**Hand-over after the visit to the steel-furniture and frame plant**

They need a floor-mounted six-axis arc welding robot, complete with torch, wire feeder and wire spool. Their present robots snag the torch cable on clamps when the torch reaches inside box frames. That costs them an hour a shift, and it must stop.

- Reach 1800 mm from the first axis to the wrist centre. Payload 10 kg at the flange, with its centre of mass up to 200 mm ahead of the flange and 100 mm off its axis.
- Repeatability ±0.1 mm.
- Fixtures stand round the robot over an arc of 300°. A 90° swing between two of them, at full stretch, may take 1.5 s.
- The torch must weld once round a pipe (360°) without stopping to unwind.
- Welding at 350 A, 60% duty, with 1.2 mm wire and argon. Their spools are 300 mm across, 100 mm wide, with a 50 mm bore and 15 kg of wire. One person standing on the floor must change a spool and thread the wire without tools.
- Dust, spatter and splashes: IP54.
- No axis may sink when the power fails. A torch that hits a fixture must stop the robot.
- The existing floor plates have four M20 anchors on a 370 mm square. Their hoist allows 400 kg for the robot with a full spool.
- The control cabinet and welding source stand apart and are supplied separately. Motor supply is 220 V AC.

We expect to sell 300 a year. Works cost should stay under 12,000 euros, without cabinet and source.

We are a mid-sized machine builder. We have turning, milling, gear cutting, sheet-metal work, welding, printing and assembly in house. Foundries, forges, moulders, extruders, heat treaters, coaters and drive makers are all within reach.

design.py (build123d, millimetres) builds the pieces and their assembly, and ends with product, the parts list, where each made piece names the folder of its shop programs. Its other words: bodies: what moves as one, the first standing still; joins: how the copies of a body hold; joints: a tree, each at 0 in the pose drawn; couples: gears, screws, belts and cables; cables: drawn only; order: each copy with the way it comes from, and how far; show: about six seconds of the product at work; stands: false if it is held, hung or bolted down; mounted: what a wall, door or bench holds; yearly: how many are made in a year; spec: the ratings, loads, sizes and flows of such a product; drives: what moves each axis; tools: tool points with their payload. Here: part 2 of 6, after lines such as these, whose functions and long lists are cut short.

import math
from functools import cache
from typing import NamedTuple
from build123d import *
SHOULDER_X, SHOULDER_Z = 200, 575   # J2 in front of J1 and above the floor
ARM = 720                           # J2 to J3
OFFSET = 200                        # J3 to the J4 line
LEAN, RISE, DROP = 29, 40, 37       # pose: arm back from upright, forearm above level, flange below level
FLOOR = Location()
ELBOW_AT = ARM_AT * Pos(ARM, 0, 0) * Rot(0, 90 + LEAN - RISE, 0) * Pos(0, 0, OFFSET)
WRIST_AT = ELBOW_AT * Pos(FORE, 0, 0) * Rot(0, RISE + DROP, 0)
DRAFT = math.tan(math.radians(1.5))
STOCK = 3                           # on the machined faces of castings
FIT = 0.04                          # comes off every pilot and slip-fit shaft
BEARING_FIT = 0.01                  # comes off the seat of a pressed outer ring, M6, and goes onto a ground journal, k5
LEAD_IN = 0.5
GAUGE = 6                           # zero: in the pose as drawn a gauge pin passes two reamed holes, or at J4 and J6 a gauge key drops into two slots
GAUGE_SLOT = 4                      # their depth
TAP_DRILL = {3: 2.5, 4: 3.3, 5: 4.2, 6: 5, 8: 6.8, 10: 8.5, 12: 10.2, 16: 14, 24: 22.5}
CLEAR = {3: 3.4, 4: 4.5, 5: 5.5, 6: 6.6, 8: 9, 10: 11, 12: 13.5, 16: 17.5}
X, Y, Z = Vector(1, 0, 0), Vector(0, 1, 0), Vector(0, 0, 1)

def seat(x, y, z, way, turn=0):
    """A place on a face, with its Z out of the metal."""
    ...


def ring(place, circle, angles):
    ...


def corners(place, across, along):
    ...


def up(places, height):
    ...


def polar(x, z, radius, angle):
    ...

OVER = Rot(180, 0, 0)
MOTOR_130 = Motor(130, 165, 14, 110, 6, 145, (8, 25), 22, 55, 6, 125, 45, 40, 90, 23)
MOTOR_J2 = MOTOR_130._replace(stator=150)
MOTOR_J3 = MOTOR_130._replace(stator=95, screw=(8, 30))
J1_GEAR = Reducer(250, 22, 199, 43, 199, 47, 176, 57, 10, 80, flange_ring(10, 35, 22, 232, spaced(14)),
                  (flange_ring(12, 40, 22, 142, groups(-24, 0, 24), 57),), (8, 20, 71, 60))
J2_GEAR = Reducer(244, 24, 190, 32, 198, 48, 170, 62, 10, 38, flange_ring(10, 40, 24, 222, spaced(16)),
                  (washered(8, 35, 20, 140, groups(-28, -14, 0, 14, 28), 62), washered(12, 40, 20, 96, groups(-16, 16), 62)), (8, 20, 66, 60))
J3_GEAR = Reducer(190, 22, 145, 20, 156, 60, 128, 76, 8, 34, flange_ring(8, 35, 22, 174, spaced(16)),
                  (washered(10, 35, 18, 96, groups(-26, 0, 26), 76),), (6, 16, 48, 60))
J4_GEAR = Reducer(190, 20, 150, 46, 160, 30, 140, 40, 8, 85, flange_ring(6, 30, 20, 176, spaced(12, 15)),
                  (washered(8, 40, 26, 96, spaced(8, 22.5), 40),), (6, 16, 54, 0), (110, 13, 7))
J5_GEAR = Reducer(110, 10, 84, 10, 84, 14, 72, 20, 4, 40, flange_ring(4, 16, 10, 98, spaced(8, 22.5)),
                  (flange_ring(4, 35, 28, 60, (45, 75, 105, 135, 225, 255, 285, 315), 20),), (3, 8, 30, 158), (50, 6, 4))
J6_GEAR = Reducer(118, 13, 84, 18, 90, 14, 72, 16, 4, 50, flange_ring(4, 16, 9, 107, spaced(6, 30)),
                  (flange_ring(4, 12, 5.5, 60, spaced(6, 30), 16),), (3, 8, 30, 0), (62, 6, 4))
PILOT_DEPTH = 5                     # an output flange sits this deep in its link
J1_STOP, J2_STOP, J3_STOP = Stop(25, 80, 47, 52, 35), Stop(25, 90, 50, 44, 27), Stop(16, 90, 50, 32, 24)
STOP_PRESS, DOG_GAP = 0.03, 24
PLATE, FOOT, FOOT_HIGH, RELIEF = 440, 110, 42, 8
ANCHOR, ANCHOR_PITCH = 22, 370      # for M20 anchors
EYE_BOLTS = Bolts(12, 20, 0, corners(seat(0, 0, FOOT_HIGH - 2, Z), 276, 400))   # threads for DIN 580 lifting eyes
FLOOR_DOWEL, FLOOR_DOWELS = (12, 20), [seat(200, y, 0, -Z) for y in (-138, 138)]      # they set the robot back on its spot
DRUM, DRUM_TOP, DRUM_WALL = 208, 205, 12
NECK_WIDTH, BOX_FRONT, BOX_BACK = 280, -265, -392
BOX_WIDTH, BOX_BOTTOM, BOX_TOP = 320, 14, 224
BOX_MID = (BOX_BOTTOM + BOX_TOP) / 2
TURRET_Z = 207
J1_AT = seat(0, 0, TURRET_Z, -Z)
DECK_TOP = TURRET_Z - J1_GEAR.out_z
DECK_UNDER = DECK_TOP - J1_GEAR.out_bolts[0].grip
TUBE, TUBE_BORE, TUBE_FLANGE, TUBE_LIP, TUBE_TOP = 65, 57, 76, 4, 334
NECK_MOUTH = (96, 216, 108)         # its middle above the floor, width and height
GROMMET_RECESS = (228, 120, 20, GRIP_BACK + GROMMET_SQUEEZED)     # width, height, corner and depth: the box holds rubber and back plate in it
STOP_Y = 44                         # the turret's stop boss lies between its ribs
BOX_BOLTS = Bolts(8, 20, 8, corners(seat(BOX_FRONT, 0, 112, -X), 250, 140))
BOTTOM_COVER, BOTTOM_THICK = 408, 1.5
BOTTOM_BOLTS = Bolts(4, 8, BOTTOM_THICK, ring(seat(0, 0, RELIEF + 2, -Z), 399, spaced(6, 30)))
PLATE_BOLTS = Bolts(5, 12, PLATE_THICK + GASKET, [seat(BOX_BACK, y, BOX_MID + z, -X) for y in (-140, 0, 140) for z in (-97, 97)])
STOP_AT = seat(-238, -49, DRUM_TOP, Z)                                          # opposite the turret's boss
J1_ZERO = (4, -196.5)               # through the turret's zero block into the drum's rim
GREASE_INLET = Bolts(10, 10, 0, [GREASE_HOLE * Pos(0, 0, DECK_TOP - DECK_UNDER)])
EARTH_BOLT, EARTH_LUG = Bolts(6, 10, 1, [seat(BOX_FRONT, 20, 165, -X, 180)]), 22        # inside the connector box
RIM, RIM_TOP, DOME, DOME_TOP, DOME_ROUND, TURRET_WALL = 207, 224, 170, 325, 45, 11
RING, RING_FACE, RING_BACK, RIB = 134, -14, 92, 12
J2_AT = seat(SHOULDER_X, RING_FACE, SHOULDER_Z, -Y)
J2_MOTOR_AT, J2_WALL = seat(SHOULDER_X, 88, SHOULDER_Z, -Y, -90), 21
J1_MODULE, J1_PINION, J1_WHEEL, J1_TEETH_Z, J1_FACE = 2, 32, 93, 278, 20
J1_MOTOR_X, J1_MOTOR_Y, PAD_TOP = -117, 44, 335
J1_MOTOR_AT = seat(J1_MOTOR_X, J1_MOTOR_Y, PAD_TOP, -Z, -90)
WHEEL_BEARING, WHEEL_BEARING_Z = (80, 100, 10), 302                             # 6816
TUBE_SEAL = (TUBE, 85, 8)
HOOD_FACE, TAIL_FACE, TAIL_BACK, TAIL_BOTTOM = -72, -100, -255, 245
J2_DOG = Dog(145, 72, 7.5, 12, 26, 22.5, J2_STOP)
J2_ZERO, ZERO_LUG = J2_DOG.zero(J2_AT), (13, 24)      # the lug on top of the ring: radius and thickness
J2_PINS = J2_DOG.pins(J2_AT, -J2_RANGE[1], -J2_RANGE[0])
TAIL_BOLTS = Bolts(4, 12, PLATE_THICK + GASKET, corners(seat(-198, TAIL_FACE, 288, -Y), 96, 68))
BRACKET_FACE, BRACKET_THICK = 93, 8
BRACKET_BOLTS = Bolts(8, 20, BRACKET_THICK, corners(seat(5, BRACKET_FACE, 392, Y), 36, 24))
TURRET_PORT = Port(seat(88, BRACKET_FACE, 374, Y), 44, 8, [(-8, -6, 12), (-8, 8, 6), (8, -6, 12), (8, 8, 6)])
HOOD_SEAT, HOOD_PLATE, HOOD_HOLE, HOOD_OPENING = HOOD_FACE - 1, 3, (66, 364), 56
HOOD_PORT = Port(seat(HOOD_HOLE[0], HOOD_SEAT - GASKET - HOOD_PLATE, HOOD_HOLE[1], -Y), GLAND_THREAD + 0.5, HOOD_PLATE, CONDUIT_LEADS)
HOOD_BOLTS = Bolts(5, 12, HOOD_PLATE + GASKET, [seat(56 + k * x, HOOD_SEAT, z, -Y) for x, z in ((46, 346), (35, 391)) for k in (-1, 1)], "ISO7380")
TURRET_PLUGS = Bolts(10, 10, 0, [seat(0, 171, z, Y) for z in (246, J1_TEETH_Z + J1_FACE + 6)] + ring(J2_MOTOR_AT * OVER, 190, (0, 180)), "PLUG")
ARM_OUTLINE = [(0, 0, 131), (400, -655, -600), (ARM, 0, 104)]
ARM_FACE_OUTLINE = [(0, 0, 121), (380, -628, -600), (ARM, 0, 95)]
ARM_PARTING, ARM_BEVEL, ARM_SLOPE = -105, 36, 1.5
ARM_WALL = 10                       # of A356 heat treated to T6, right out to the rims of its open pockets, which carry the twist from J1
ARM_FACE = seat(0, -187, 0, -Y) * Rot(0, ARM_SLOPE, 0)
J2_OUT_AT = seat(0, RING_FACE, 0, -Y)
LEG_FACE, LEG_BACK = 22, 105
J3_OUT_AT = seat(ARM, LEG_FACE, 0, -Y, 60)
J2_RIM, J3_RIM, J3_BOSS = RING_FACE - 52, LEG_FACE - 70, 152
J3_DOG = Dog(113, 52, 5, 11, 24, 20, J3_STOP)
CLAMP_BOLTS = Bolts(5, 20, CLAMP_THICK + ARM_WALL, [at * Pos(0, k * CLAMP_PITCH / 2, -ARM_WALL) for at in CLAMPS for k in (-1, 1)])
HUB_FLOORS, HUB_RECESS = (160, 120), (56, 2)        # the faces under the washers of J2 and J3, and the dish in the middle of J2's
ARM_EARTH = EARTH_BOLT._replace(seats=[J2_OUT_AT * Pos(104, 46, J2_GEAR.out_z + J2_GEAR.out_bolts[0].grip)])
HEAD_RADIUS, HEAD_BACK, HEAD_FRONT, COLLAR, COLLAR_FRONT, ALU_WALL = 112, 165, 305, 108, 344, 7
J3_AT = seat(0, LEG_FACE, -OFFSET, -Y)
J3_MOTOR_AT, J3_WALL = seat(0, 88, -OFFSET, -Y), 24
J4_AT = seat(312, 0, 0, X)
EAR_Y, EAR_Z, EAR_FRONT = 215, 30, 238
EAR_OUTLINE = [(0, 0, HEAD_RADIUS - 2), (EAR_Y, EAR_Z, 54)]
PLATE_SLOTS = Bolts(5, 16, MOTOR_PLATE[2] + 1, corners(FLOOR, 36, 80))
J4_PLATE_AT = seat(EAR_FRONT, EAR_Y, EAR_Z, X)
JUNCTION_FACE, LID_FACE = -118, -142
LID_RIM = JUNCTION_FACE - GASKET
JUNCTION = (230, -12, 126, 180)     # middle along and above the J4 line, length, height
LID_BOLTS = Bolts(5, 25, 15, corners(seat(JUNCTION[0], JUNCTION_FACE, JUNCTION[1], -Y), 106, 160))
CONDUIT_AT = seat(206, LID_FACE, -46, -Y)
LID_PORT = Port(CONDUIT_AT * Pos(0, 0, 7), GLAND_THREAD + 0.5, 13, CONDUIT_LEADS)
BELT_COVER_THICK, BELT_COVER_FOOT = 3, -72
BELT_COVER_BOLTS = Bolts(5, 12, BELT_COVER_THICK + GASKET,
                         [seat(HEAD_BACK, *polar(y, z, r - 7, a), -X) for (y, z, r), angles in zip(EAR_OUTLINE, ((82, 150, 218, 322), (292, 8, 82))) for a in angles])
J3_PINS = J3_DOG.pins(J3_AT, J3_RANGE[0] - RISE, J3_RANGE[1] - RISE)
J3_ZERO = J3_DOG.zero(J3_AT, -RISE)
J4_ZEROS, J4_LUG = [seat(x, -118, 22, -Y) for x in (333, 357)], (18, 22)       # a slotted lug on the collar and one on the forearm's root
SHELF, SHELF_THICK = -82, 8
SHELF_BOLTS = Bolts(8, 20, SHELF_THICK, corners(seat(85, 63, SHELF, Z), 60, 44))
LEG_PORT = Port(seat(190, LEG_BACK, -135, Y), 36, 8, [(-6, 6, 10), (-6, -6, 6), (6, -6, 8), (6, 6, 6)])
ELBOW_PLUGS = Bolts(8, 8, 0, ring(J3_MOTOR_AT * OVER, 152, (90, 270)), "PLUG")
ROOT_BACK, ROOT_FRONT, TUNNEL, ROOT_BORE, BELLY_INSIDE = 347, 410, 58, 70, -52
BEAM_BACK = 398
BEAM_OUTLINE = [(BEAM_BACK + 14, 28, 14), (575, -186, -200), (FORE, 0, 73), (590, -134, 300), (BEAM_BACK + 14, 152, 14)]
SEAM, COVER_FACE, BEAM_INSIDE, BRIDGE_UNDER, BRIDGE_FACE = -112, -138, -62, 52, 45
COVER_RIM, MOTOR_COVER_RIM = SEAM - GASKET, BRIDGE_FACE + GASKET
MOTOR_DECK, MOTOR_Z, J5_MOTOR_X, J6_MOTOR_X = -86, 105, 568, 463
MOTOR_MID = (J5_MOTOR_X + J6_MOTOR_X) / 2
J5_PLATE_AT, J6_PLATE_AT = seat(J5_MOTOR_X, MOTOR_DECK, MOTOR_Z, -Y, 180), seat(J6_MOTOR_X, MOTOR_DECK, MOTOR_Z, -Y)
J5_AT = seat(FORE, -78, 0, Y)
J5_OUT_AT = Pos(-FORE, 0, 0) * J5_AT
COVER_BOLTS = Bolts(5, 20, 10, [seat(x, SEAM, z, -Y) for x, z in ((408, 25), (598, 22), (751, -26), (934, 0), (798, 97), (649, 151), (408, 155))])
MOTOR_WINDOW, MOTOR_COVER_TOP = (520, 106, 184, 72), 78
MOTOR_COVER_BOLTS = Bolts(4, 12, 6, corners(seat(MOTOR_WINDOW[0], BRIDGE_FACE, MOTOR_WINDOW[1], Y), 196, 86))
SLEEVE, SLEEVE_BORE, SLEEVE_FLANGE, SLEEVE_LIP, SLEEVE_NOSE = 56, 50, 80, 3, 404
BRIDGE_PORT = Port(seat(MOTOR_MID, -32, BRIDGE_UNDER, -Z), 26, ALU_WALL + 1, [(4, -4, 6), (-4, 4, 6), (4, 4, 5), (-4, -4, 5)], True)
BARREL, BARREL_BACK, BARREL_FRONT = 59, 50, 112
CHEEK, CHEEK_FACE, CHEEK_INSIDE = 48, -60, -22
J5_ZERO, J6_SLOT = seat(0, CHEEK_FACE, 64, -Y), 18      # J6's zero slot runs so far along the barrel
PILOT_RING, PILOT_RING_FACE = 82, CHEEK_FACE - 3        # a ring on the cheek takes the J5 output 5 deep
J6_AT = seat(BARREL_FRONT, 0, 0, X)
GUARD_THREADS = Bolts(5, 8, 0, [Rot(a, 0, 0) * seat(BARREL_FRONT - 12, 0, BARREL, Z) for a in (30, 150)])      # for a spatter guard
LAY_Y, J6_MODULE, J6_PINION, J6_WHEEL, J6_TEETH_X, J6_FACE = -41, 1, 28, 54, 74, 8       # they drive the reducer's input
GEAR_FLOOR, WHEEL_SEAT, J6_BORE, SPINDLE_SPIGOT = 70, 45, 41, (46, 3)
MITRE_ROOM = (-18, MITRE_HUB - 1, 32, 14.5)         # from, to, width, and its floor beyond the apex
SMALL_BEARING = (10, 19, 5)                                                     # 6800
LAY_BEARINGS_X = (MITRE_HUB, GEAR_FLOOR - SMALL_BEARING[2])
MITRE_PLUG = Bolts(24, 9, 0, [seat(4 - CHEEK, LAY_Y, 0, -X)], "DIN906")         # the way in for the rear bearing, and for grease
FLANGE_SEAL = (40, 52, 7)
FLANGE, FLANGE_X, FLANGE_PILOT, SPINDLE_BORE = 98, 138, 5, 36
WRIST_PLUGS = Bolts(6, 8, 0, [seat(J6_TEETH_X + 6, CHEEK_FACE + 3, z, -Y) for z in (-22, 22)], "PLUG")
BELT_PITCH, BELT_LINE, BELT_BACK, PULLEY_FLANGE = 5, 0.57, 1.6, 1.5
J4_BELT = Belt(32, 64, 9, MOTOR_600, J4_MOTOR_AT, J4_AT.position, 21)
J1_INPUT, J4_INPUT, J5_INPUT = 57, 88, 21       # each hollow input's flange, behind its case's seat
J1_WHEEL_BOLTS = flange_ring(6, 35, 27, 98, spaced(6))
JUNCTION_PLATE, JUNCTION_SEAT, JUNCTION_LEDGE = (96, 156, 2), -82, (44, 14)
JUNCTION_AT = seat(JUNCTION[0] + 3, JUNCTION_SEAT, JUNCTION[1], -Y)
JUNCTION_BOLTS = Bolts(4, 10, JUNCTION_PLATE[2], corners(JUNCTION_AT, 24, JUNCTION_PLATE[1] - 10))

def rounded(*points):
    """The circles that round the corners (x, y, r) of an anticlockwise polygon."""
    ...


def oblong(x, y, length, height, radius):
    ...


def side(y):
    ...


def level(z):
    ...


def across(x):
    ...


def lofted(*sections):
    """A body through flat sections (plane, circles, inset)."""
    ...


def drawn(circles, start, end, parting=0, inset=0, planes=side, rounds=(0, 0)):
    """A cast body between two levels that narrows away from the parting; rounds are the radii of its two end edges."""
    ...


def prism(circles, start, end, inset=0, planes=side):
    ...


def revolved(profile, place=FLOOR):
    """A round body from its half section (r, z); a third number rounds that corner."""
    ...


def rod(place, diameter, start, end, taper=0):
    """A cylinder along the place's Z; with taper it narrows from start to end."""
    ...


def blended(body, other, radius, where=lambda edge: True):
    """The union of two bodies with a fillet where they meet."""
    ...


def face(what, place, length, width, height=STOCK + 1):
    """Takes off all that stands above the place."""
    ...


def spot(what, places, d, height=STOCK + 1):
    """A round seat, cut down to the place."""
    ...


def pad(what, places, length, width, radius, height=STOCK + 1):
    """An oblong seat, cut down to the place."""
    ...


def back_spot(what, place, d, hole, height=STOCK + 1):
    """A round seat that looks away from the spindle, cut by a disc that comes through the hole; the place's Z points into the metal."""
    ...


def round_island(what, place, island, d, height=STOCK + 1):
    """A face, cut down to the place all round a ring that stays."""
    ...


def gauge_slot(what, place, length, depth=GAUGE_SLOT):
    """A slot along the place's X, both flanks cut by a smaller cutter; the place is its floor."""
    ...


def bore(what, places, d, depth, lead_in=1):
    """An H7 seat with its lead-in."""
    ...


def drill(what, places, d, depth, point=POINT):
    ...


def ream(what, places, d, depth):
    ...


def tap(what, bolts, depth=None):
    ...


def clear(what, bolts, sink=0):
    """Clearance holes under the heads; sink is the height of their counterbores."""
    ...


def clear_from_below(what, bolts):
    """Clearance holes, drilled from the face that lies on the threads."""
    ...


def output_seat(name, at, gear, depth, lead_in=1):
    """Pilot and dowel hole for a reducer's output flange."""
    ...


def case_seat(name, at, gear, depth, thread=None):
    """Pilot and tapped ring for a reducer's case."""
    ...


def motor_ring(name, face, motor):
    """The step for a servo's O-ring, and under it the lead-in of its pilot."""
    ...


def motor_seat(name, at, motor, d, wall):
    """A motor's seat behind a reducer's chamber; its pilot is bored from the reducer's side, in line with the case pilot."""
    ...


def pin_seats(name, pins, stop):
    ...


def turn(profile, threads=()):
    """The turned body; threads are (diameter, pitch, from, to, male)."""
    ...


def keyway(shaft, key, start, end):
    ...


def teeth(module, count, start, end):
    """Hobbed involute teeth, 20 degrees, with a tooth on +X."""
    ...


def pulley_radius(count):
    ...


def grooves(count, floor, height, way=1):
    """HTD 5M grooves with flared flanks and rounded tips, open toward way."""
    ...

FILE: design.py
# ---------------------------------------------------------------- castings: each is its skin less its room
@cache
def base_skin():
    inner = PLATE / 2 - FOOT / 2
    with BuildPart() as skin:
        drum = revolved([(0, RELIEF), (DRUM, RELIEF), (DRUM - DRUM_TOP * DRAFT, DRUM_TOP + STOCK), (0, DRUM_TOP + STOCK)])
        add(drum)
        add(drawn(oblong(BOX_FRONT + 70, 0, 160, NECK_WIDTH, 14), RELIEF, DRUM_TOP + STOCK, RELIEF, planes=level))
        split(bisect_by=across(BOX_FRONT - STOCK))
        fillet(skin.edges().filter_by(lambda e: e.length > 150 and abs(e.tangent_at(0).Z) > 0.9 and -170 < e.center().X < -130), 16)
        add(drawn(oblong(0, 0, PLATE - 16, PLATE - 16, 24), RELIEF, FOOT_HIGH - 4, RELIEF, planes=level, rounds=(0, 3)))
        for foot in corners(FLOOR, 2 * inner, 2 * inner):
            add(drawn(oblong(foot.position.X, foot.position.Y, FOOT, FOOT, 22), -STOCK, FOOT_HIGH, RELIEF, planes=level, rounds=(0, 3)))
        add(revolved([(0, RELIEF), (17, RELIEF), (15, 64, 10), (0, 66)], ring(FLOOR, 2 * DRUM - 14, [27])[0]))     # boss at the drum's foot
    return skin.part


@cache
def base_room():
    inside = DRUM - DRUM_WALL - 3
    seat_top = DECK_TOP + PILOT_DEPTH
    with BuildPart() as room:
        add(prism(oblong(0, 107, NECK_WIDTH - 34, 166, 14), BOX_FRONT + 22, -150, planes=across))      # the neck's hollow
        add(rod(FLOOR, 2 * DRUM - 6, 0, DRUM_TOP), mode=Mode.SUBTRACT)
        add(prism(oblong(STOP_AT.position.Y, DRUM_TOP, 2 * J1_STOP.boss, 2 * J1_STOP.depth + 16, 10), BOX_FRONT, -150, planes=across), mode=Mode.SUBTRACT)
        add(revolved([(0, -STOCK), (inside, -STOCK), (inside, DECK_UNDER + 2, 12), (105, DECK_UNDER + 2),
                      (95, DECK_UNDER - STOCK), (TUBE_BORE / 2 - STOCK, DECK_UNDER - STOCK),
                      (TUBE_BORE / 2 - STOCK, DECK_TOP + STOCK), (J1_GEAR.out / 2 - STOCK, DECK_TOP + STOCK),
                      (J1_GEAR.out / 2 - STOCK, seat_top + 2), (100, seat_top + 2), (112, DECK_TOP - 4),
                      (inside - 2, DECK_TOP - 4, 10), (inside - 3, DRUM_TOP + STOCK), (0, DRUM_TOP + STOCK)]))
        add(prism(oblong(0, 75, 216, 96, 14), BOX_FRONT - STOCK, -150, planes=across))     # cable way through the drum
        add(prism(oblong(0, *NECK_MOUTH, 14), BOX_FRONT - STOCK, BOX_FRONT + 24, planes=across))
    return room.part


@cache
def box_skin():
    return drawn(oblong(0, BOX_MID, BOX_WIDTH, BOX_TOP - BOX_BOTTOM, 8), BOX_BACK - STOCK, BOX_FRONT + STOCK, BOX_BACK - STOCK, planes=across)


@cache
def box_room():
    outline = oblong(0, BOX_MID, BOX_WIDTH, BOX_TOP - BOX_BOTTOM, 22)
    with BuildPart() as room:
        add(drawn(outline, BOX_BACK + 14, BOX_FRONT - 4, BOX_BACK, 5, across, (0, 3)))
        add([rod(boss, 22, -BOX_BOLTS.grip, 2, 0.1) for boss in BOX_BOLTS.heads], mode=Mode.SUBTRACT)
        add(prism(outline, BOX_BACK - STOCK, BOX_BACK + 15, 15, across))
        add(prism(oblong(0, 112, 210, 134, 14), BOX_FRONT - 20, BOX_FRONT + STOCK, planes=across))
    return room.part


UPRIGHT = [(-20, 400, 20), *rounded((0, 400, 1), (0, 215, 20), (202, 215, 20), (248, 400, 250), (318, 505, 1))[1:4], (SHOULDER_X, SHOULDER_Z, RING - 3), (-95, 565, -150)]
HOOD = rounded((-44, 290, 20), (138, 290, 20), (138, 430, 80), (-44, 430, 50))
ARCH = rounded((0, 329, 4), (112, 329, 4), (112, 412, 55), (0, 412, 55))
DUCT = rounded((-190, 280, 14), (4, 280, 14), (4, 432, 40), (-190, 326, 14))
TAIL = oblong(-180, 288, 2 * (-180 - TAIL_BACK), 2 * (288 - TAIL_BOTTOM) + 4, 10)
TAIL_WINDOW = oblong(-198, 288, 80, 56, 12)
PAD = rounded((-192, TAIL_BOTTOM + 4, 10), (-38, TAIL_BOTTOM + 4, 10), (-38, PAD_TOP + STOCK + 3, 8), (-192, PAD_TOP + STOCK + 3, 8))


def dome(inset=0):
    return revolved([(0, TURRET_Z - STOCK), (DOME - inset, TURRET_Z - STOCK), (DOME - inset - 3, DOME_TOP - inset - 2, DOME_ROUND - inset), (0, DOME_TOP - inset + 2)])


def shoulder_ring():
    back = RING_FACE - RING_BACK
    return revolved([(0, STOCK), (RING - 1, STOCK, 4), (RING, RING_FACE), (RING - 2.5, back, 8), (0, back)], J2_AT)


def ear(at, place, radius, thick, foot=50):
    """A boss round a place on a joint's face, tied back to the joint's middle."""
    face = at.position.Y
    return drawn([(place.position.X, place.position.Z, radius), (at.position.X, at.position.Z, foot)], face - STOCK, face + thick, rounds=(0, 3))


def pin_bosses(at, pins, stop):
    return [ear(at, pin, stop.boss, stop.depth + 8) for pin in pins]


def zero_lug(place):
    return drawn(oblong(place.position.X, place.position.Z, *J4_LUG, 4), place.position.Y, 10 - COLLAR, 10 - COLLAR, rounds=(1.5, 0))


@cache
def flared_web():
    with BuildPart() as web:        # the upright widens toward the dome on the arm's side
        with BuildSketch(across(-200)):
            with BuildLine():
                TangentArc((RING_FACE + 1, 470), (-82, TURRET_Z - STOCK), tangent=(-DRAFT, -1))
                Polyline((-82, TURRET_Z - STOCK), (200, TURRET_Z - STOCK), (200, 760), (RING_FACE + 1, 760), (RING_FACE + 1, 470))
            make_face()
        extrude(amount=600)
    return web.part


@cache
def rib_pocket():
    """The hollow between the upright's two ribs."""
    outline = rounded((160, RIM_TOP - 4, 10), (340, RIM_TOP - 4, 10), (340, 500, 10), (250, 500, 10), (205, 400, 200))
    return drawn(outline, -90, RING_BACK - RIB, 0, rounds=(0, 8)) & Pos(0, RIB, 0) * flared_web()


@cache
def turret_skin():
    footing = blended(dome(), drawn(HOOD, HOOD_FACE, BRACKET_FACE + STOCK, rounds=(14, 4)), 14)
    with BuildPart() as skin:
        add(blended(flared_web(), footing, 12, lambda edge: edge.center().Y < -10 and edge.center().Z > TURRET_Z))
        add(drawn(UPRIGHT, -110, RING_BACK - 2, rounds=(0, 5)), mode=Mode.INTERSECT)
        add(revolved([(0, 200), (RIM - 4, 200), (RIM + 1, 260), (400, 600), (400, 760), (0, 760)]), mode=Mode.INTERSECT)
        add(rib_pocket(), mode=Mode.SUBTRACT)
        add(blended(dome(), revolved([(0, TURRET_Z - STOCK), (RIM, TURRET_Z - STOCK), (RIM, RIM_TOP - 3, 4), (0, RIM_TOP + 12)]), 10))
        add(shoulder_ring())
        add(footing)
        add(drawn(ARCH, HOOD_SEAT - STOCK, HOOD_FACE + 6, HOOD_FACE + 6, -1.5))       # seat of the hood plate
        add(drawn(DUCT, HOOD_FACE + 3, J1_MOTOR_Y - 70, rounds=(10, 0)))
        add(drawn(TAIL, TAIL_FACE - STOCK, -TAIL_FACE, rounds=(0, 6)))
        add(drawn(PAD, J1_MOTOR_Y - 68, J1_MOTOR_Y + 72, rounds=(0, 6)))
        add(revolved([(0, TURRET_Z - STOCK), (24, TURRET_Z - STOCK), (23, 252, 8), (0, 254)], Pos(RIM + 5, STOP_Y, 0)))      # J1 stop boss
        add(drawn(oblong(4, TURRET_Z + 16, 62, 38, 5), -RIM - 5, -DOME + 10, -DOME + 10))                                      # zero block
        add(pin_bosses(J2_AT, J2_PINS, J2_STOP))
        add(ear(J2_AT, J2_ZERO, *ZERO_LUG))
        for plug in TURRET_PLUGS.seats[:2]:
            add(rod(plug, 27, -34, 8, DRAFT))
    return skin.part


@cache
def turret_room():
    roof = DOME_TOP - TURRET_WALL - 2
    with BuildPart() as ways:       # cable ways in the hood, the upright, the duct and the tail
        add(drawn(HOOD, HOOD_FACE + 10, BRACKET_FACE - 14, inset=10, rounds=(5, 5)))
        add(drawn(rounded((60, 300, 12), (170, 300, 12), (200, 440, 12), (75, 560, 12), (30, 410, 12)), 0, RING_BACK - 16, rounds=(5, 5)))
        add(prism(DUCT, HOOD_FACE + 10, J1_MOTOR_Y - 76, 8))
        add(drawn(TAIL, TAIL_FACE + 13, -TAIL_FACE - 9, inset=7))
        add(prism(TAIL_WINDOW, TAIL_FACE - STOCK, TAIL_FACE + 15))
        add(rod(HOOD_PORT.at, HOOD_OPENING, -20, 12))
        for wall in (dome(), shoulder_ring(), *pin_bosses(J2_AT, J2_PINS, J2_STOP), drawn([(x, z - 20 * (z < 280), r) for x, z, r in PAD], J1_MOTOR_Y - 68, J1_MOTOR_Y + 72)):
            add(wall, mode=Mode.SUBTRACT)
    with BuildPart() as room:
        add(ways.part)
        add(revolved([(0, TURRET_Z - STOCK), (J1_GEAR.pilot / 2 - STOCK, TURRET_Z - STOCK), (J1_GEAR.pilot / 2 - STOCK, 233), (130, 233), (138, 222), (DOME - 14, 222, 6),
                      (DOME - 16, roof, 32), (68, roof), (60, WHEEL_BEARING_Z - STOCK), (TUBE / 2 - 2, WHEEL_BEARING_Z - STOCK),
                      (TUBE / 2 - 2, DOME_TOP + 10), (0, DOME_TOP + 10)]))
        add(revolved([(0, 262), (MOTOR_130.pilot / 2 - STOCK, 262, 8), (MOTOR_130.pilot / 2 - STOCK, PAD_TOP + 10), (0, PAD_TOP + 10)], Pos(J1_MOTOR_X, J1_MOTOR_Y, 0)))
        wall = RING_FACE - J2_MOTOR_AT.position.Y
        add(revolved([(0, STOCK), (J2_GEAR.pilot / 2 - STOCK, STOCK), (J2_GEAR.pilot / 2 - STOCK, -28), (RING - 13, -28, 6),
                      (RING - 14, wall + J2_WALL, 8), (MOTOR_130.pilot / 2 - STOCK, wall + J2_WALL),
                      (MOTOR_130.pilot / 2 - STOCK, wall - STOCK), (RING - 22, wall - STOCK, 4), (RING - 18, RING_FACE - RING_BACK - 1), (0, RING_FACE - RING_BACK - 1)],
                     J2_AT))
    return room.part


ARCH_TOP, DOG_ROOT, ARM_POCKET_END = -96, -71, -135
DOGS = (0, J2_DOG, RING_FACE - DOG_GAP), (ARM, J3_DOG, LEG_FACE - DOG_GAP)
ARM_POCKETS = [(0, 0, 113), (135, -18, 26), (128, 80, 24)], [(ARM, 0, 89), (584, 66, 20), (586, -10, 24)]


def arm_arch(j2, middle, j3):
    """What lies on the inner side of the arm: it arches away between the two hubs."""
    with BuildPart() as arch:
        with BuildSketch(level(-200)):
            with BuildLine():
                Spline((140, j2), (380, middle), (ARM - 105, j3), tangents=((1, 0), (1, 0)))
                Polyline((ARM - 105, j3), (ARM + 200, j3), (ARM + 200, 50), (-200, 50), (-200, j2), (140, j2))
            make_face()
        extrude(amount=400)
    return arch.part


def dog_ends(x, dog, spread, inward=0):
    return [(*polar(x, 0, (dog.radius - inward) / math.cos(math.radians(spread)), dog.angle - 90 - LEAN + way * spread), dog.thick / 2) for way in (-1, 1)]


def dog_tip(x, dog, top):
    u, v = polar(x, 0, dog.radius, dog.angle - 90 - LEAN)
    return seat(u, top, v, Y)


def arm_body(wall=0):
    face = Plane(ARM_FACE)
    return lofted((side(-40), ARM_OUTLINE, wall + 2), (side(ARM_PARTING), ARM_OUTLINE, wall),
                  (face.offset(-ARM_BEVEL), ARM_OUTLINE, wall + 1.5), (face.offset(-wall), ARM_FACE_OUTLINE, wall))


@cache
def arm_skin():
    with BuildPart() as skin:
        add(arm_body())
        fillet(skin.faces().sort_by_distance((ARM / 2, -400, 0))[0].edges(), 5)
        add(arm_arch(J2_RIM + STOCK, ARCH_TOP, J3_RIM - 19), mode=Mode.SUBTRACT)
        add(blended(skin.part, rod(J3_OUT_AT, J3_BOSS, 94, LEG_FACE - J3_RIM - STOCK, DRAFT), 6))
        for x, dog, top in DOGS:
            foot, tip, neck = dog_ends(x, dog, dog.root), dog_ends(x, dog, dog.spread), top + DOG_GAP - dog.stop.proud - 2
            add(drawn(foot + dog_ends(x, dog, dog.root, dog.thick + 6)[::-1], ARM_PARTING, DOG_ROOT, ARM_PARTING, -2, rounds=(0, 1.5)))
            add(lofted((side(DOG_ROOT - 1), foot, 0.5), (side(neck), tip, (neck - ARM_PARTING) * DRAFT - 0.3)))
            add(drawn(tip, neck - 4, top, ARM_PARTING, rounds=(0, 3)))
        for at, gear, depth in ((J2_OUT_AT, J2_GEAR, 10), (J3_OUT_AT, J3_GEAR, 6)):
            add(rod(at, gear.out - 2 * STOCK, gear.out_z - depth - STOCK, gear.out_z - STOCK, 2 * DRAFT), mode=Mode.SUBTRACT)
    return skin.part


@cache
def arm_room():
    floors = [(at * Pos(0, 0, gear.out_z + gear.out_bolts[0].grip + 2)).position.Y for at, gear in ((J2_OUT_AT, J2_GEAR), (J3_OUT_AT, J3_GEAR))]
    with BuildPart() as room:
        add(arm_body(ARM_WALL))
        add(arm_arch(floors[0], ARCH_TOP - ARM_WALL, floors[1]), mode=Mode.SUBTRACT)
        add([prism(outline, -200, ARM_POCKET_END) for outline in ARM_POCKETS])
    return room.part


LEG = [(0, -OFFSET, 112), *rounded((45, -302, 1), (182, -232, 70), (243, -142, 30), (283, -134, 14), (302, -100, 20), (302, -30, 14), (HEAD_BACK + 2, -30, 14),
                                   (HEAD_BACK + 2, SHELF + 5, 12), (0, SHELF + 5, 1))[1:8], (42, SHELF - 15, 20)]
JUNCTION_WINDOW = oblong(JUNCTION[0] + 3, JUNCTION[1], JUNCTION[2] - 22, JUNCTION[3] - 16, 26)
LEDGES = [JUNCTION_AT * Rot(0, 0, a) * Pos(0, JUNCTION[3] / 2 - 8, 0) for a in (0, 180)]        # under the junction plate, on the window's two ends


def head():
    return revolved([(0, HEAD_BACK - STOCK), (HEAD_RADIUS, HEAD_BACK - STOCK), (HEAD_RADIUS, HEAD_FRONT - 4), (COLLAR, HEAD_FRONT + 2),
                     (COLLAR, COLLAR_FRONT + STOCK), (0, COLLAR_FRONT + STOCK)], seat(0, 0, 0, X))


@cache
def elbow_skin():
    with BuildPart() as skin:
        add(head())
        add(drawn(LEG, LEG_FACE - STOCK, LEG_BACK, rounds=(0, 8)))
        add(lofted((side(LEG_FACE + 2), rounded((128, -238, 4), (240, -140, 8), (281, -132, 10), (300, -100, 10), (300, -30, 10), (135, -88, 6)), 0),
                   (side(-44), rounded((225, -128, 4), (246, -127, 8), (278, -122, 10), (297, -96, 10), (297, -34, 10), (190, -88, 6)), 0)))       # chin and gusset
        add(prism(EAR_OUTLINE, HEAD_BACK - STOCK, EAR_FRONT + STOCK, planes=across))
        add(drawn(oblong(*JUNCTION, 12), JUNCTION_FACE - STOCK, -20, inset=-3))
        add(pin_bosses(J3_AT, J3_PINS, J3_STOP))
        add(zero_lug(J4_ZEROS[0]))
    return skin.part


@cache
def elbow_room():
    wall = LEG_FACE - J3_MOTOR_AT.position.Y
    seat_x = J4_AT.position.X
    with BuildPart() as room:
        add(drawn(rounded((30, -292, 12), (174, -226, 60), (236, -134, 12), (270, -60, 12), (185, -60, 12), (170, SHELF - 22, 10), (30, SHELF - 22, 12)),
                  LEG_FACE + 8, LEG_BACK - 11, rounds=(4, 4)))
        add([rod(J3_AT, 200, 10, -100), rod(J3_ZERO, 30, 10, -100), *pin_bosses(J3_AT, J3_PINS, J3_STOP)], mode=Mode.SUBTRACT)
        add(revolved([(0, HEAD_BACK + 14), (HEAD_RADIUS - 9, HEAD_BACK + 14, 4), (HEAD_RADIUS - 9, seat_x - 22, 8),
                      (J4_GEAR.pilot / 2 - STOCK, seat_x - 22), (J4_GEAR.pilot / 2 - STOCK, seat_x + STOCK),
                      (J4_GEAR.flange / 2 - 1, seat_x + STOCK), (J4_GEAR.flange / 2 - 1, COLLAR_FRONT + STOCK), (0, COLLAR_FRONT + STOCK)], seat(0, 0, 0, X)))
        add(prism(EAR_OUTLINE, HEAD_BACK - STOCK, HEAD_BACK + 20, 14, across) & prism(oblong(0, BELT_COVER_FOOT + 110, 600, 200, 1), 0, HEAD_FRONT, planes=across))
        add(rod(BELT_COVER_BOLTS.seats[3], 12, -16, STOCK + 1), mode=Mode.SUBTRACT)     # a boss for the cover's screw on the sill
        add(prism(EAR_OUTLINE, HEAD_BACK + 16, EAR_FRONT - 6, 8, across) - [prism(oblong(EAR_Y + 20, EAR_Z + z, 120, 36, 4), EAR_FRONT - 10, EAR_FRONT, planes=across)
            for z in (-50, 50)])
        add(prism([(EAR_Y - 3, EAR_Z, 29), (EAR_Y + 3, EAR_Z, 29)], EAR_FRONT - 10, EAR_FRONT + STOCK, planes=across))
        add(prism(JUNCTION_WINDOW, JUNCTION_FACE - STOCK, -40))
        for ledge in LEDGES:
            add(prism(oblong(ledge.position.X, ledge.position.Z, JUNCTION_LEDGE[0], 2 * JUNCTION_LEDGE[1], 5), JUNCTION_SEAT - STOCK, JUNCTION_SEAT + 16), mode=Mode.SUBTRACT)
        add(revolved([(0, STOCK), (J3_GEAR.pilot / 2 - STOCK, STOCK), (J3_GEAR.pilot / 2 - STOCK, -24), (90, -24, 5), (90, wall + J3_WALL, 5),
                      (MOTOR_J3.pilot / 2 - STOCK, wall + J3_WALL), (MOTOR_J3.pilot / 2 - STOCK, wall - STOCK),
                      (92, wall - STOCK, 6), (96, LEG_FACE - LEG_BACK - 1), (0, LEG_FACE - LEG_BACK - 1)], J3_AT))
    return room.part


@cache
def lid_skin():
    with BuildPart() as skin:
        add(drawn(oblong(*JUNCTION, 12), LID_FACE, LID_RIM + STOCK, LID_RIM + STOCK, rounds=(8, 0)))
        add(blended(skin.part, rod(CONDUIT_AT, 60, -4, 9, DRAFT), 2))
    return skin.part


@cache
def lid_room():
    with BuildPart() as room:
        add(drawn(oblong(*JUNCTION[:2], JUNCTION[2] - 12, JUNCTION[3] - 12, 40), LID_FACE + 5, LID_RIM + STOCK, LID_RIM + STOCK, rounds=(4, 0)))
        add(rod(LID_PORT.at * OVER, 54, LID_PORT.wall - 4, LID_PORT.wall + 2, 2 * DRAFT), mode=Mode.SUBTRACT)
    return room.part


def clearing(grown=0):
    """The open side of the forearm, where the torch cable runs."""
    def outline(nose):
        return rounded((360, -140, 12), (1000, -140, 12), (1000, 220, 12), (nose + 12, 220, 12), (nose, BRIDGE_UNDER, 30), (360, BRIDGE_UNDER, 12))
    return lofted((side(BEAM_INSIDE - grown), outline(688), -grown), (side(BRIDGE_FACE + 10), outline(632), -grown))


BELLY = rounded((BEAM_BACK - 10, -46, 10), (580, -46, 40), (665, 24, 8), (BEAM_BACK - 10, 40, 10))


def root():
    return revolved([(0, ROOT_BACK - STOCK), (COLLAR, ROOT_BACK - STOCK), (COLLAR, ROOT_BACK + 18, 4), (COLLAR - 10, ROOT_BACK + 24, 4),
                     (COLLAR - 20, ROOT_FRONT, 8), (0, ROOT_FRONT + 3)], seat(0, 0, 0, X))


@cache
def forearm_skin():
    with BuildPart() as skin:
        add(drawn(BEAM_OUTLINE, SEAM - STOCK, BRIDGE_FACE + STOCK, inset=-1.5))
        add(clearing(), mode=Mode.SUBTRACT)
        add(drawn(BELLY, -90, BELLY_INSIDE, BELLY_INSIDE + 2, rounds=(8, 4)))
        add(root())
        add(zero_lug(J4_ZEROS[1]))
    return skin.part


@cache
def forearm_room():
    with BuildPart() as bridge:
        add(prism(BEAM_OUTLINE, MOTOR_DECK + 12, BRIDGE_FACE - 9, ALU_WALL))
        add(clearing(ALU_WALL), mode=Mode.SUBTRACT)
        add(prism(oblong(*MOTOR_WINDOW, 10), BRIDGE_FACE - 12, BRIDGE_FACE + STOCK))
        add(prism(oblong(MOTOR_MID, MOTOR_Z, 190, 66, 6), MOTOR_DECK - 8, MOTOR_DECK + 14))
        add(rod(BRIDGE_PORT.at, BRIDGE_PORT.hole, -12, 1))
        add(rod(seat(0, 0, 0, X), 2 * (TUNNEL + ALU_WALL), ROOT_BACK, ROOT_FRONT + 18), mode=Mode.SUBTRACT)
    with BuildPart() as room:
        add(prism(BEAM_OUTLINE, SEAM - STOCK, BEAM_INSIDE - 6, ALU_WALL))
        add(prism(oblong(MOTOR_MID - 6, 110, 260, 170, 10), MOTOR_DECK - STOCK, BEAM_INSIDE), mode=Mode.SUBTRACT)
        for boss in COVER_BOLTS.seats:
            add(rod(boss, 17, -50, 10), mode=Mode.SUBTRACT)
        add(bridge.part)
        add(rod(J5_AT, 150, -10, 20), mode=Mode.SUBTRACT)       # the J5 seat is one with the inner wall
        add(rod(J5_AT, J5_GEAR.pilot - 2 * STOCK, -12, 20))
        floor = J4_AT.position.X + J4_GEAR.out_z + J4_GEAR.out_bolts[0].grip + STOCK
        add(revolved([(0, ROOT_BACK - STOCK), (ROOT_BORE / 2 - STOCK, ROOT_BACK - STOCK), (ROOT_BORE / 2 - STOCK, floor), (TUNNEL, floor),
                      (TUNNEL, ROOT_FRONT + 10), (-BELLY_INSIDE - 3, ROOT_FRONT + 20), (0, ROOT_FRONT + 20)], seat(0, 0, 0, X)))
    return room.part


@cache
def cover_skin():
    return drawn(BEAM_OUTLINE, COVER_FACE, COVER_RIM + 2, COVER_RIM + 2, rounds=(9, 0))


@cache
def cover_room():
    with BuildPart() as room:
        add(drawn(BEAM_OUTLINE, COVER_FACE + 4, COVER_RIM + 2, COVER_RIM + 2, 5, rounds=(4, 0)))
        for boss in COVER_BOLTS.seats:
            add(rod(boss, 20, SEAM - COVER_FACE - 2, -STOCK, DRAFT), mode=Mode.SUBTRACT)
    return room.part

@cache
def motor_cover_skin():
    x, z, length, height = MOTOR_WINDOW
    with BuildPart() as skin:
        add(drawn(oblong(x, z, length + 26, height + 30, 10), MOTOR_COVER_RIM - STOCK, BRIDGE_FACE + MOTOR_COVER_BOLTS.grip + 1, MOTOR_COVER_RIM - STOCK))
        add(blended(skin.part, drawn(oblong(x, z, length + 10, height + 10, 20), BRIDGE_FACE, MOTOR_COVER_TOP, BRIDGE_FACE, rounds=(0, 7)), 3))
    return skin.part


@cache
def motor_cover_room():
    return drawn(oblong(*MOTOR_WINDOW, 15), MOTOR_COVER_RIM - STOCK, MOTOR_COVER_TOP - 4.5, MOTOR_COVER_RIM - STOCK, rounds=(0, 3))


@cache
def wrist_skin():
    with BuildPart() as skin:
        add(revolved([(0, BARREL_BACK), (BARREL - 6, BARREL_BACK, 6), (BARREL, BARREL_BACK + 14, 20), (BARREL, BARREL_FRONT + STOCK), (0, BARREL_FRONT + STOCK)],
                     seat(0, 0, 0, X)))
        add(drawn([(0, 0, CHEEK + 1), (BARREL_FRONT - 12, -22, 12), (BARREL_FRONT - 12, 22, 12)], CHEEK_FACE - STOCK, CHEEK_INSIDE, rounds=(0, 4)))
        add(drawn([(0, CHEEK / 2, 18), (0, J5_ZERO.position.Z, 10)], CHEEK_FACE - STOCK, CHEEK_INSIDE - 5, rounds=(0, 3)))      # zero ear
        add(rod(seat(0, CHEEK_FACE, 0, -Y), PILOT_RING + 2 * STOCK, 0, CHEEK_FACE - PILOT_RING_FACE + STOCK, DRAFT))
    return skin.part


@cache
def wrist_room():
    way, gears = SPINDLE_BORE / 2 + 1, J6_GEAR.pilot / 2 - STOCK
    return revolved([(0, BARREL_BACK - 1), (32, BARREL_BACK - 1), (way, 60, 6), (way, GEAR_FLOOR + STOCK), (gears, GEAR_FLOOR + STOCK),
                     (gears, BARREL_FRONT + STOCK), (0, BARREL_FRONT + STOCK)],
                    seat(0, 0, 0, X)) - prism(oblong(0, 0, 2 * BARREL_BACK + 20, 120, 5), CHEEK_FACE, CHEEK_INSIDE)


# ---------------------------------------------------------------- cast pieces
def cast(skin, room):
    add(skin)
    add(room, mode=Mode.SUBTRACT)


def make_base():
    with BuildPart() as base:
        cast(base_skin(), base_room())
        face("feet", seat(0, 0, 0, -Z), PLATE + 4, PLATE + 4)
        spot("bottom cover", seat(0, 0, RELIEF + 2, -Z), BOTTOM_COVER + 2, RELIEF + 3)
        tap("bottom cover", BOTTOM_BOLTS)
        spot("under the deck", seat(0, 0, DECK_UNDER, -Z), 208)
        bore("cable hole", seat(0, 0, DECK_UNDER, -Z), TUBE_BORE, DECK_TOP - DECK_UNDER + STOCK)
        tap("grease inlet", GREASE_INLET, DECK_TOP - DECK_UNDER + 2)
        ream("floor dowels", FLOOR_DOWELS, *FLOOR_DOWEL)
        face("rim", seat(-35, 0, DRUM_TOP, Z), 2 * DRUM + 80, 2 * DRUM + 4)
        spot("deck boss", seat(0, 0, DECK_TOP + PILOT_DEPTH, Z), 224)
        output_seat("J1", J1_AT, J1_GEAR, PILOT_DEPTH)
        clear("J1 output screws", J1_GEAR.out_bolts[0].at(J1_AT))
        spot("anchor seats", corners(seat(0, 0, FOOT_HIGH - 2, Z), ANCHOR_PITCH, ANCHOR_PITCH), 40)
        drill("anchor holes", corners(seat(0, 0, 0, -Z), ANCHOR_PITCH, ANCHOR_PITCH), ANCHOR, FOOT_HIGH)
        spot("lifting eye faces", EYE_BOLTS.seats, 32)
        tap("lifting eyes", EYE_BOLTS)
        bore("stop pin", STOP_AT, J1_STOP.pin - STOP_PRESS, J1_STOP.depth)
        ream("J1 zero", seat(*J1_ZERO, DRUM_TOP, Z), GAUGE, 12)
        face("box seat", seat(BOX_FRONT, 0, 106, -X), NECK_WIDTH + 6, 210)
        pad("grommet recess", seat(BOX_FRONT + GROMMET_RECESS[3], 0, NECK_MOUTH[0], -X), *GROMMET_RECESS)
        tap("box screws", BOX_BOLTS)
        tap("earth screw", EARTH_BOLT)
    return base.part


def make_connector_box():
    with BuildPart() as box:
        cast(box_skin(), box_room())
        face("front", seat(BOX_FRONT, 0, BOX_MID, X), BOX_WIDTH + 4, BOX_TOP - BOX_BOTTOM + 4)
        face("back", seat(BOX_BACK, 0, BOX_MID, -X), BOX_WIDTH + 4, BOX_TOP - BOX_BOTTOM + 4)
        spot("box screws, head seats", BOX_BOLTS.heads, 22, 3)
        clear_from_below("box screws", BOX_BOLTS)
        tap("plate screws", PLATE_BOLTS)
    return box.part


def make_turret():
    with BuildPart() as turret:
        cast(turret_skin(), turret_room())
        face("underside", J1_AT, 2 * RIM + 70, 2 * RIM + 20)
        case_seat("J1", J1_AT, J1_GEAR, 27)
        boss = seat(0, 0, WHEEL_BEARING_Z, -Z)
        spot("bearing boss", boss, 128)
        bore("wheel bearing", boss, WHEEL_BEARING[1] - BEARING_FIT, WHEEL_BEARING[2] + 1)      # the reducer locates the wheel, so the seat has 1 to spare
        bore("tube seal", boss * Pos(0, 0, -WHEEL_BEARING[2] - 1), TUBE_SEAL[1], TUBE_SEAL[2] + 1)
        spot("tube clearance", seat(0, 0, DOME_TOP + 3, -Z), TUBE + 2, 7)
        motor = J1_MOTOR_AT * OVER
        pad("J1 motor pad", seat(J1_MOTOR_X - 7, J1_MOTOR_Y + 5, PAD_TOP, Z), MOTOR_130.frame + 22, MOTOR_130.frame + 18, 11, 8)
        bore("J1 motor pilot", motor, MOTOR_130.pilot, 25, 0)       # right through the roof, so no fin stands over the gears
        motor_ring("J1", motor, MOTOR_130)
        tap("J1 motor screws", MOTOR_130.bolts.at(J1_MOTOR_AT))
        spot("J2 case seat", J2_AT, 2 * RING + 2)
        case_seat("J2", J2_AT, J2_GEAR, 29)
        pin_seats("J2", J2_PINS, J2_STOP)
        spot("J2 zero face", J2_ZERO, 2 * ZERO_LUG[0] + 30)
        ream("J2 zero", J2_ZERO, GAUGE, ZERO_LUG[1] + 1)
        ream("J1 zero", seat(*J1_ZERO, TURRET_Z, -Z), GAUGE, 36)
        pad("hood plate", seat(56, HOOD_SEAT, 374, -Y), 136, 92, 11, 15)
        tap("hood screws", HOOD_BOLTS, 13)
        pad("tail opening", seat(-203, TAIL_FACE, 288, -Y), 126, 98, 11)
        tap("tail plate", TAIL_BOLTS)
        drill("zero block", [seat(x, -RIM - 5, TURRET_Z + 18, -Y) for x in (-14, 22)], 8, 14)
        motor_seat("J2", J2_MOTOR_AT, MOTOR_J2, 210, J2_WALL)
        pad("bracket pad", seat(42, BRACKET_FACE, 376, Y), 158, 92, 11, 12)
        tap("bracket screws", BRACKET_BOLTS, 21)
        spot("lead port", TURRET_PORT.at * Pos(0, 0, -16), TURRET_PORT.hole, 16)
        spot("grease plug seats", TURRET_PLUGS.seats[:2], 28, 9)
        tap("J1 grease ports", TURRET_PLUGS._replace(seats=TURRET_PLUGS.seats[:2]), 32)
        tap("J2 grease ports", TURRET_PLUGS._replace(seats=TURRET_PLUGS.seats[2:]), 25)
    return turret.part


def make_lower_arm():
    with BuildPart() as arm:
        cast(arm_skin(), arm_room())
        for name, at, gear, rim, d, floor in (("J2", J2_OUT_AT, J2_GEAR, J2_RIM, 246, HUB_FLOORS[0]), ("J3", J3_OUT_AT, J3_GEAR, J3_RIM, J3_BOSS + 4, HUB_FLOORS[1])):
            depth = rim - (at * gear.face).position.Y
            spot(name + " rim", at * Pos(0, 0, gear.out_z - depth) * OVER, d)
            output_seat(name, at, gear, depth)
            spot(name + " washer face", at * Pos(0, 0, gear.out_z + gear.out_bolts[0].grip), floor, STOCK)
            for bolts in gear.out_bolts:
                clear(name + " output screws", bolts.at(at))
        spot("J2 dish", J2_OUT_AT * Pos(0, 0, J2_GEAR.out_z + J2_GEAR.out_bolts[0].grip - HUB_RECESS[1]), *HUB_RECESS)
        ream("zero holes", [dog_tip(*dog) for dog in DOGS], GAUGE, 10)
        spot("earth face", ARM_EARTH.seats, 2 * EARTH_LUG + 4, STOCK)
        tap("earth screw", ARM_EARTH)
        drill("cable clamps", up(CLAMP_BOLTS.seats, ARM_WALL), CLEAR[CLAMP_BOLTS.size], ARM_WALL + 2)
        drill("vent", ARM_FACE * Pos(198, 58, 0), 6, ARM_WALL + 2)
    return arm.part


def make_elbow():
    with BuildPart() as elbow:
        cast(elbow_skin(), elbow_room())
        spot("J3 case seat", J3_AT, 226)
        case_seat("J3", J3_AT, J3_GEAR, J3_GEAR.back + 2)
        pin_seats("J3", J3_PINS, J3_STOP)
        spot("J3 zero face", J3_ZERO, 26)
        ream("J3 zero", J3_ZERO, GAUGE, 26)
        drill("way for the J3 gauge", J3_ZERO * Pos(0, 0, LEG_FACE - LEG_BACK) * OVER, 10, LEG_BACK - LEG_FACE - 24)
        gauge_slot("J4 zero", J4_ZEROS[0] * Pos(0, 0, -GAUGE_SLOT), J4_LUG[0] + GAUGE + 1)
        face("junction box", seat(JUNCTION[0], JUNCTION_FACE, JUNCTION[1], -Y), JUNCTION[2] + 8, JUNCTION[3] + 8)
        tap("lid screws", LID_BOLTS)
        pad("junction plate", [ledge * Pos(0, -JUNCTION_LEDGE[1] / 2 - 4, 0) for ledge in LEDGES], JUNCTION_LEDGE[0] + 12, JUNCTION_LEDGE[1] + 4, 6)
        tap("junction plate", JUNCTION_BOLTS)
        motor_seat("J3", J3_MOTOR_AT, MOTOR_J3, 172, J3_WALL)
        tap("grease ports", ELBOW_PLUGS, 28)
        spot("lead port", LEG_PORT.at * Pos(0, 0, -13), LEG_PORT.hole, 14)
        face("collar", seat(COLLAR_FRONT, 0, 0, X), 2 * COLLAR + 4, 2 * COLLAR + 4)
        spot("J4 case seat", J4_AT, J4_GEAR.flange + 2, COLLAR_FRONT - J4_AT.position.X)
        case_seat("J4", J4_AT, J4_GEAR, 23)
        pad("J4 motor pad", J4_PLATE_AT, 84, 116, 11)
        tap("J4 motor plate", PLATE_SLOTS.at(J4_PLATE_AT), 13)
        face("belt cover", seat(HEAD_BACK, 78, BELT_COVER_FOOT + 93, -X), 392, 188)
        tap("belt cover", BELT_COVER_BOLTS)
        pad("feeder shelf", seat(72, 62, SHELF, Z), 136, 104, 11, 7)
        tap("feeder shelf", SHELF_BOLTS)
    return elbow.part


def make_junction_lid():
    with BuildPart() as lid:
        cast(lid_skin(), lid_room())
        face("rim", seat(JUNCTION[0], LID_RIM, JUNCTION[1], Y), JUNCTION[2] + 4, JUNCTION[3] + 4)
        spot("lock nut face", LID_PORT.at * Pos(0, 0, -LID_PORT.wall) * OVER, 56, 3)
        spot("screw recesses", LID_BOLTS.heads, 12, 10)
        clear("lid screws", LID_BOLTS)
        spot("gland seat", LID_PORT.at, 64, 3)
        bore("gland", LID_PORT.at, LID_PORT.hole, LID_PORT.wall + 1)
    return lid.part


def make_forearm():
    with BuildPart() as forearm:
        cast(forearm_skin(), forearm_room())
        face("root", seat(ROOT_BACK, 0, 0, -X), 2 * COLLAR + 4, 2 * COLLAR + 4)
        output_seat("J4", J4_AT, J4_GEAR, PILOT_DEPTH)
        spot("cable bore", J4_AT * Pos(0, 0, J4_GEAR.out_z + 30) * OVER, ROOT_BORE, 30)
        bore("sleeve flanges", J4_AT * J4_GEAR.face, SLEEVE_FLANGE, 2 * SLEEVE_LIP, LEAD_IN)
        back_spot("J4 washer face", J4_AT * Pos(0, 0, J4_GEAR.out_z + J4_GEAR.out_bolts[0].grip) * OVER, 2 * TUNNEL - 1, ROOT_BORE)
        gauge_slot("J4 zero", J4_ZEROS[1] * Pos(0, 0, -GAUGE_SLOT), J4_LUG[0] + GAUGE + 1)
        ream("J5 zero", ELBOW_AT.inverse() * WRIST_AT * J5_ZERO * Pos(0, 0, CHEEK_FACE - BEAM_INSIDE) * OVER, GAUGE, 10)
        clear_from_below("J4 output screws", J4_GEAR.out_bolts[0].at(J4_AT))
        face("cover seat", seat(670, SEAM, 46, -Y, 90), 250, 556)
        tap("cover screws", COVER_BOLTS)
        pad("motor deck", seat(MOTOR_MID, MOTOR_DECK, MOTOR_Z, -Y), 186, 102, 11)
        for plate in (J5_PLATE_AT, J6_PLATE_AT):
            tap("motor plate", PLATE_SLOTS.at(plate), 15)
        spot("J5 case seat", J5_AT, J5_GEAR.flange + 2, 18)
        case_seat("J5", J5_AT, J5_GEAR, J5_GEAR.back + 1, 12)
        face("motor cover seat", seat(544, BRIDGE_FACE, 110, Y, 90), 126, 260)
        tap("motor cover", MOTOR_COVER_BOLTS, 11)
    return forearm.part


def make_forearm_cover():
    with BuildPart() as cover:
        cast(cover_skin(), cover_room())
        face("rim", seat(670, COVER_RIM, 46, Y), 556, 250)
        spot("screw recesses", COVER_BOLTS.heads, 14, SEAM - COVER_FACE - COVER_BOLTS.grip + 1)
        clear_from_below("cover screws", COVER_BOLTS)
    return cover.part


def make_motor_cover():
    with BuildPart() as cover:
        cast(motor_cover_skin(), motor_cover_room())
        face("rim", seat(MOTOR_WINDOW[0], MOTOR_COVER_RIM, MOTOR_WINDOW[1], -Y), 216, 108)
        clear("cover screws", MOTOR_COVER_BOLTS, 30)
    return cover.part


def make_wrist_housing():
    start, end, width, deep = MITRE_ROOM
    floor, race = seat(GEAR_FLOOR, 0, 0, X), SMALL_BEARING[1] - BEARING_FIT
    lay, back = seat(GEAR_FLOOR, LAY_Y, 0, X), MITRE_PLUG.seats[0]
    with BuildPart() as wrist:
        cast(wrist_skin(), wrist_room())
        face("pilot ring", seat(0, PILOT_RING_FACE, 0, -Y), PILOT_RING + 10, PILOT_RING + 10)
        round_island("cheek", seat(0, CHEEK_FACE, 0, -Y), PILOT_RING, 2 * BARREL_FRONT + 36)
        output_seat("J5", J5_OUT_AT, J5_GEAR, PILOT_DEPTH, LEAD_IN)
        pad("mitre room", seat((start + end) / 2, LAY_Y + deep, 0, -Y), end - start, width, 10, LAY_Y + deep - CHEEK_FACE)
        clear("J5 output screws", J5_GEAR.out_bolts[0].at(J5_OUT_AT), 9)
        ream("J5 zero", J5_ZERO, GAUGE, CHEEK_INSIDE - CHEEK_FACE - 4)
        face("front", J6_AT, 2 * BARREL + 6, 2 * BARREL + 6)
        case_seat("J6", J6_AT, J6_GEAR, BARREL_FRONT - GEAR_FLOOR)
        spot("pinion room", lay, J6_MODULE * (J6_PINION + 3), BARREL_FRONT - GEAR_FLOOR)
        bore("spindle seal", floor, FLANGE_SEAL[1], FLANGE_SEAL[2] + 1)
        spot("cable way", seat(BARREL_BACK, 0, 0, X), FLANGE_SEAL[0] + 3, GEAR_FLOOR - BARREL_BACK)
        drill("lay shaft", lay, 16.5, GEAR_FLOOR - 20)
        bore("front lay bearing", lay, race, SMALL_BEARING[2], LEAD_IN)
        spot("grease plug seats", WRIST_PLUGS.seats, 12, 3)
        tap("grease ports", WRIST_PLUGS, 29)
        gauge_slot("J6 zero", seat(BARREL_FRONT + GAUGE - (J6_SLOT + GAUGE) / 2, BARREL - GAUGE_SLOT, 0, Y), J6_SLOT + GAUGE)
        tap("guard threads", GUARD_THREADS, GUARD_THREADS.length)
        spot("plug seat", back, MITRE_PLUG.size + 4, 6)
        tap("mitre plug", MITRE_PLUG)
        spot("rear bearing recess", seat(end, LAY_Y, 0, -X), TAP_DRILL[MITRE_PLUG.size], end - back.position.X)
        bore("rear lay bearing", seat(end, LAY_Y, 0, -X), race, LAY_BEARINGS_X[0] + SMALL_BEARING[2] - end, LEAD_IN)
    return wrist.part


# ---------------------------------------------------------------- turned pieces, along Z
def make_cable_tube():
    top = TUBE_TOP - DECK_TOP
    with BuildPart() as tube:
        turn([(TUBE_BORE / 2, 0, 1.5), (TUBE_FLANGE / 2 - FIT, 0), (TUBE_FLANGE / 2 - FIT, TUBE_LIP),
              (TUBE / 2, TUBE_LIP), (TUBE / 2, top, 1.5), (TUBE_BORE / 2, top, 1.5)])
    return tube.part


def make_j1_wheel():
    foot = TURRET_Z + J1_INPUT
    low, high, bearing = J1_TEETH_Z - foot, J1_TEETH_Z + J1_FACE - foot, WHEEL_BEARING_Z - foot
    tip, journal, top = J1_MODULE * (J1_WHEEL + 2) / 2, (WHEEL_BEARING[0] + BEARING_FIT) / 2, bearing + WHEEL_BEARING[2]
    with BuildPart() as wheel:
        turn([(38, 0), (55, 0), (55, low), (tip, low), (tip, high), (43, high), (43, bearing), (journal, bearing),
              (journal, top), (TUBE / 2 + 1, top), (TUBE / 2 + 1, 4), (38, 4)])
        clear("wheel screws", J1_WHEEL_BOLTS, high - J1_WHEEL_BOLTS.grip)
        teeth(J1_MODULE, J1_WHEEL, low, high)
    return wheel.part


def make_j1_pinion():
    motor, tip = MOTOR_130, J1_MODULE * (J1_PINION + 2) / 2
    end = motor.shaft_length + LEAD_IN
    low = end - J1_FACE - 1
    with BuildPart() as pinion:
        turn([(motor.shaft / 2, motor.shoulder), (20, motor.shoulder), (20, low), (tip, low), (tip, end), (motor.shaft / 2, end)])
        keyway(motor.shaft, motor.key, motor.shoulder, end)
        teeth(J1_MODULE, J1_PINION, low, end)
    return pinion.part


def motor_pulley(belt):
    motor, radius = belt.motor, pulley_radius(belt.small)
    floor, end, hub = belt.plane - LEAD_IN, motor.shaft_length + LEAD_IN, motor.shaft / 2 + 5
    with BuildPart() as pulley:
        turn([(motor.shaft / 2, motor.shoulder), (hub, motor.shoulder), (hub, floor - PULLEY_FLANGE), (radius + 3, floor - PULLEY_FLANGE),
              (radius + 3, floor), (radius, floor), (radius, end), (motor.shaft / 2, end)])
        grooves(belt.small, floor, end - floor)
        keyway(motor.shaft, motor.key, motor.shoulder, end)
    return pulley.part


def make_j4_motor_pulley():
    return motor_pulley(J4_BELT)
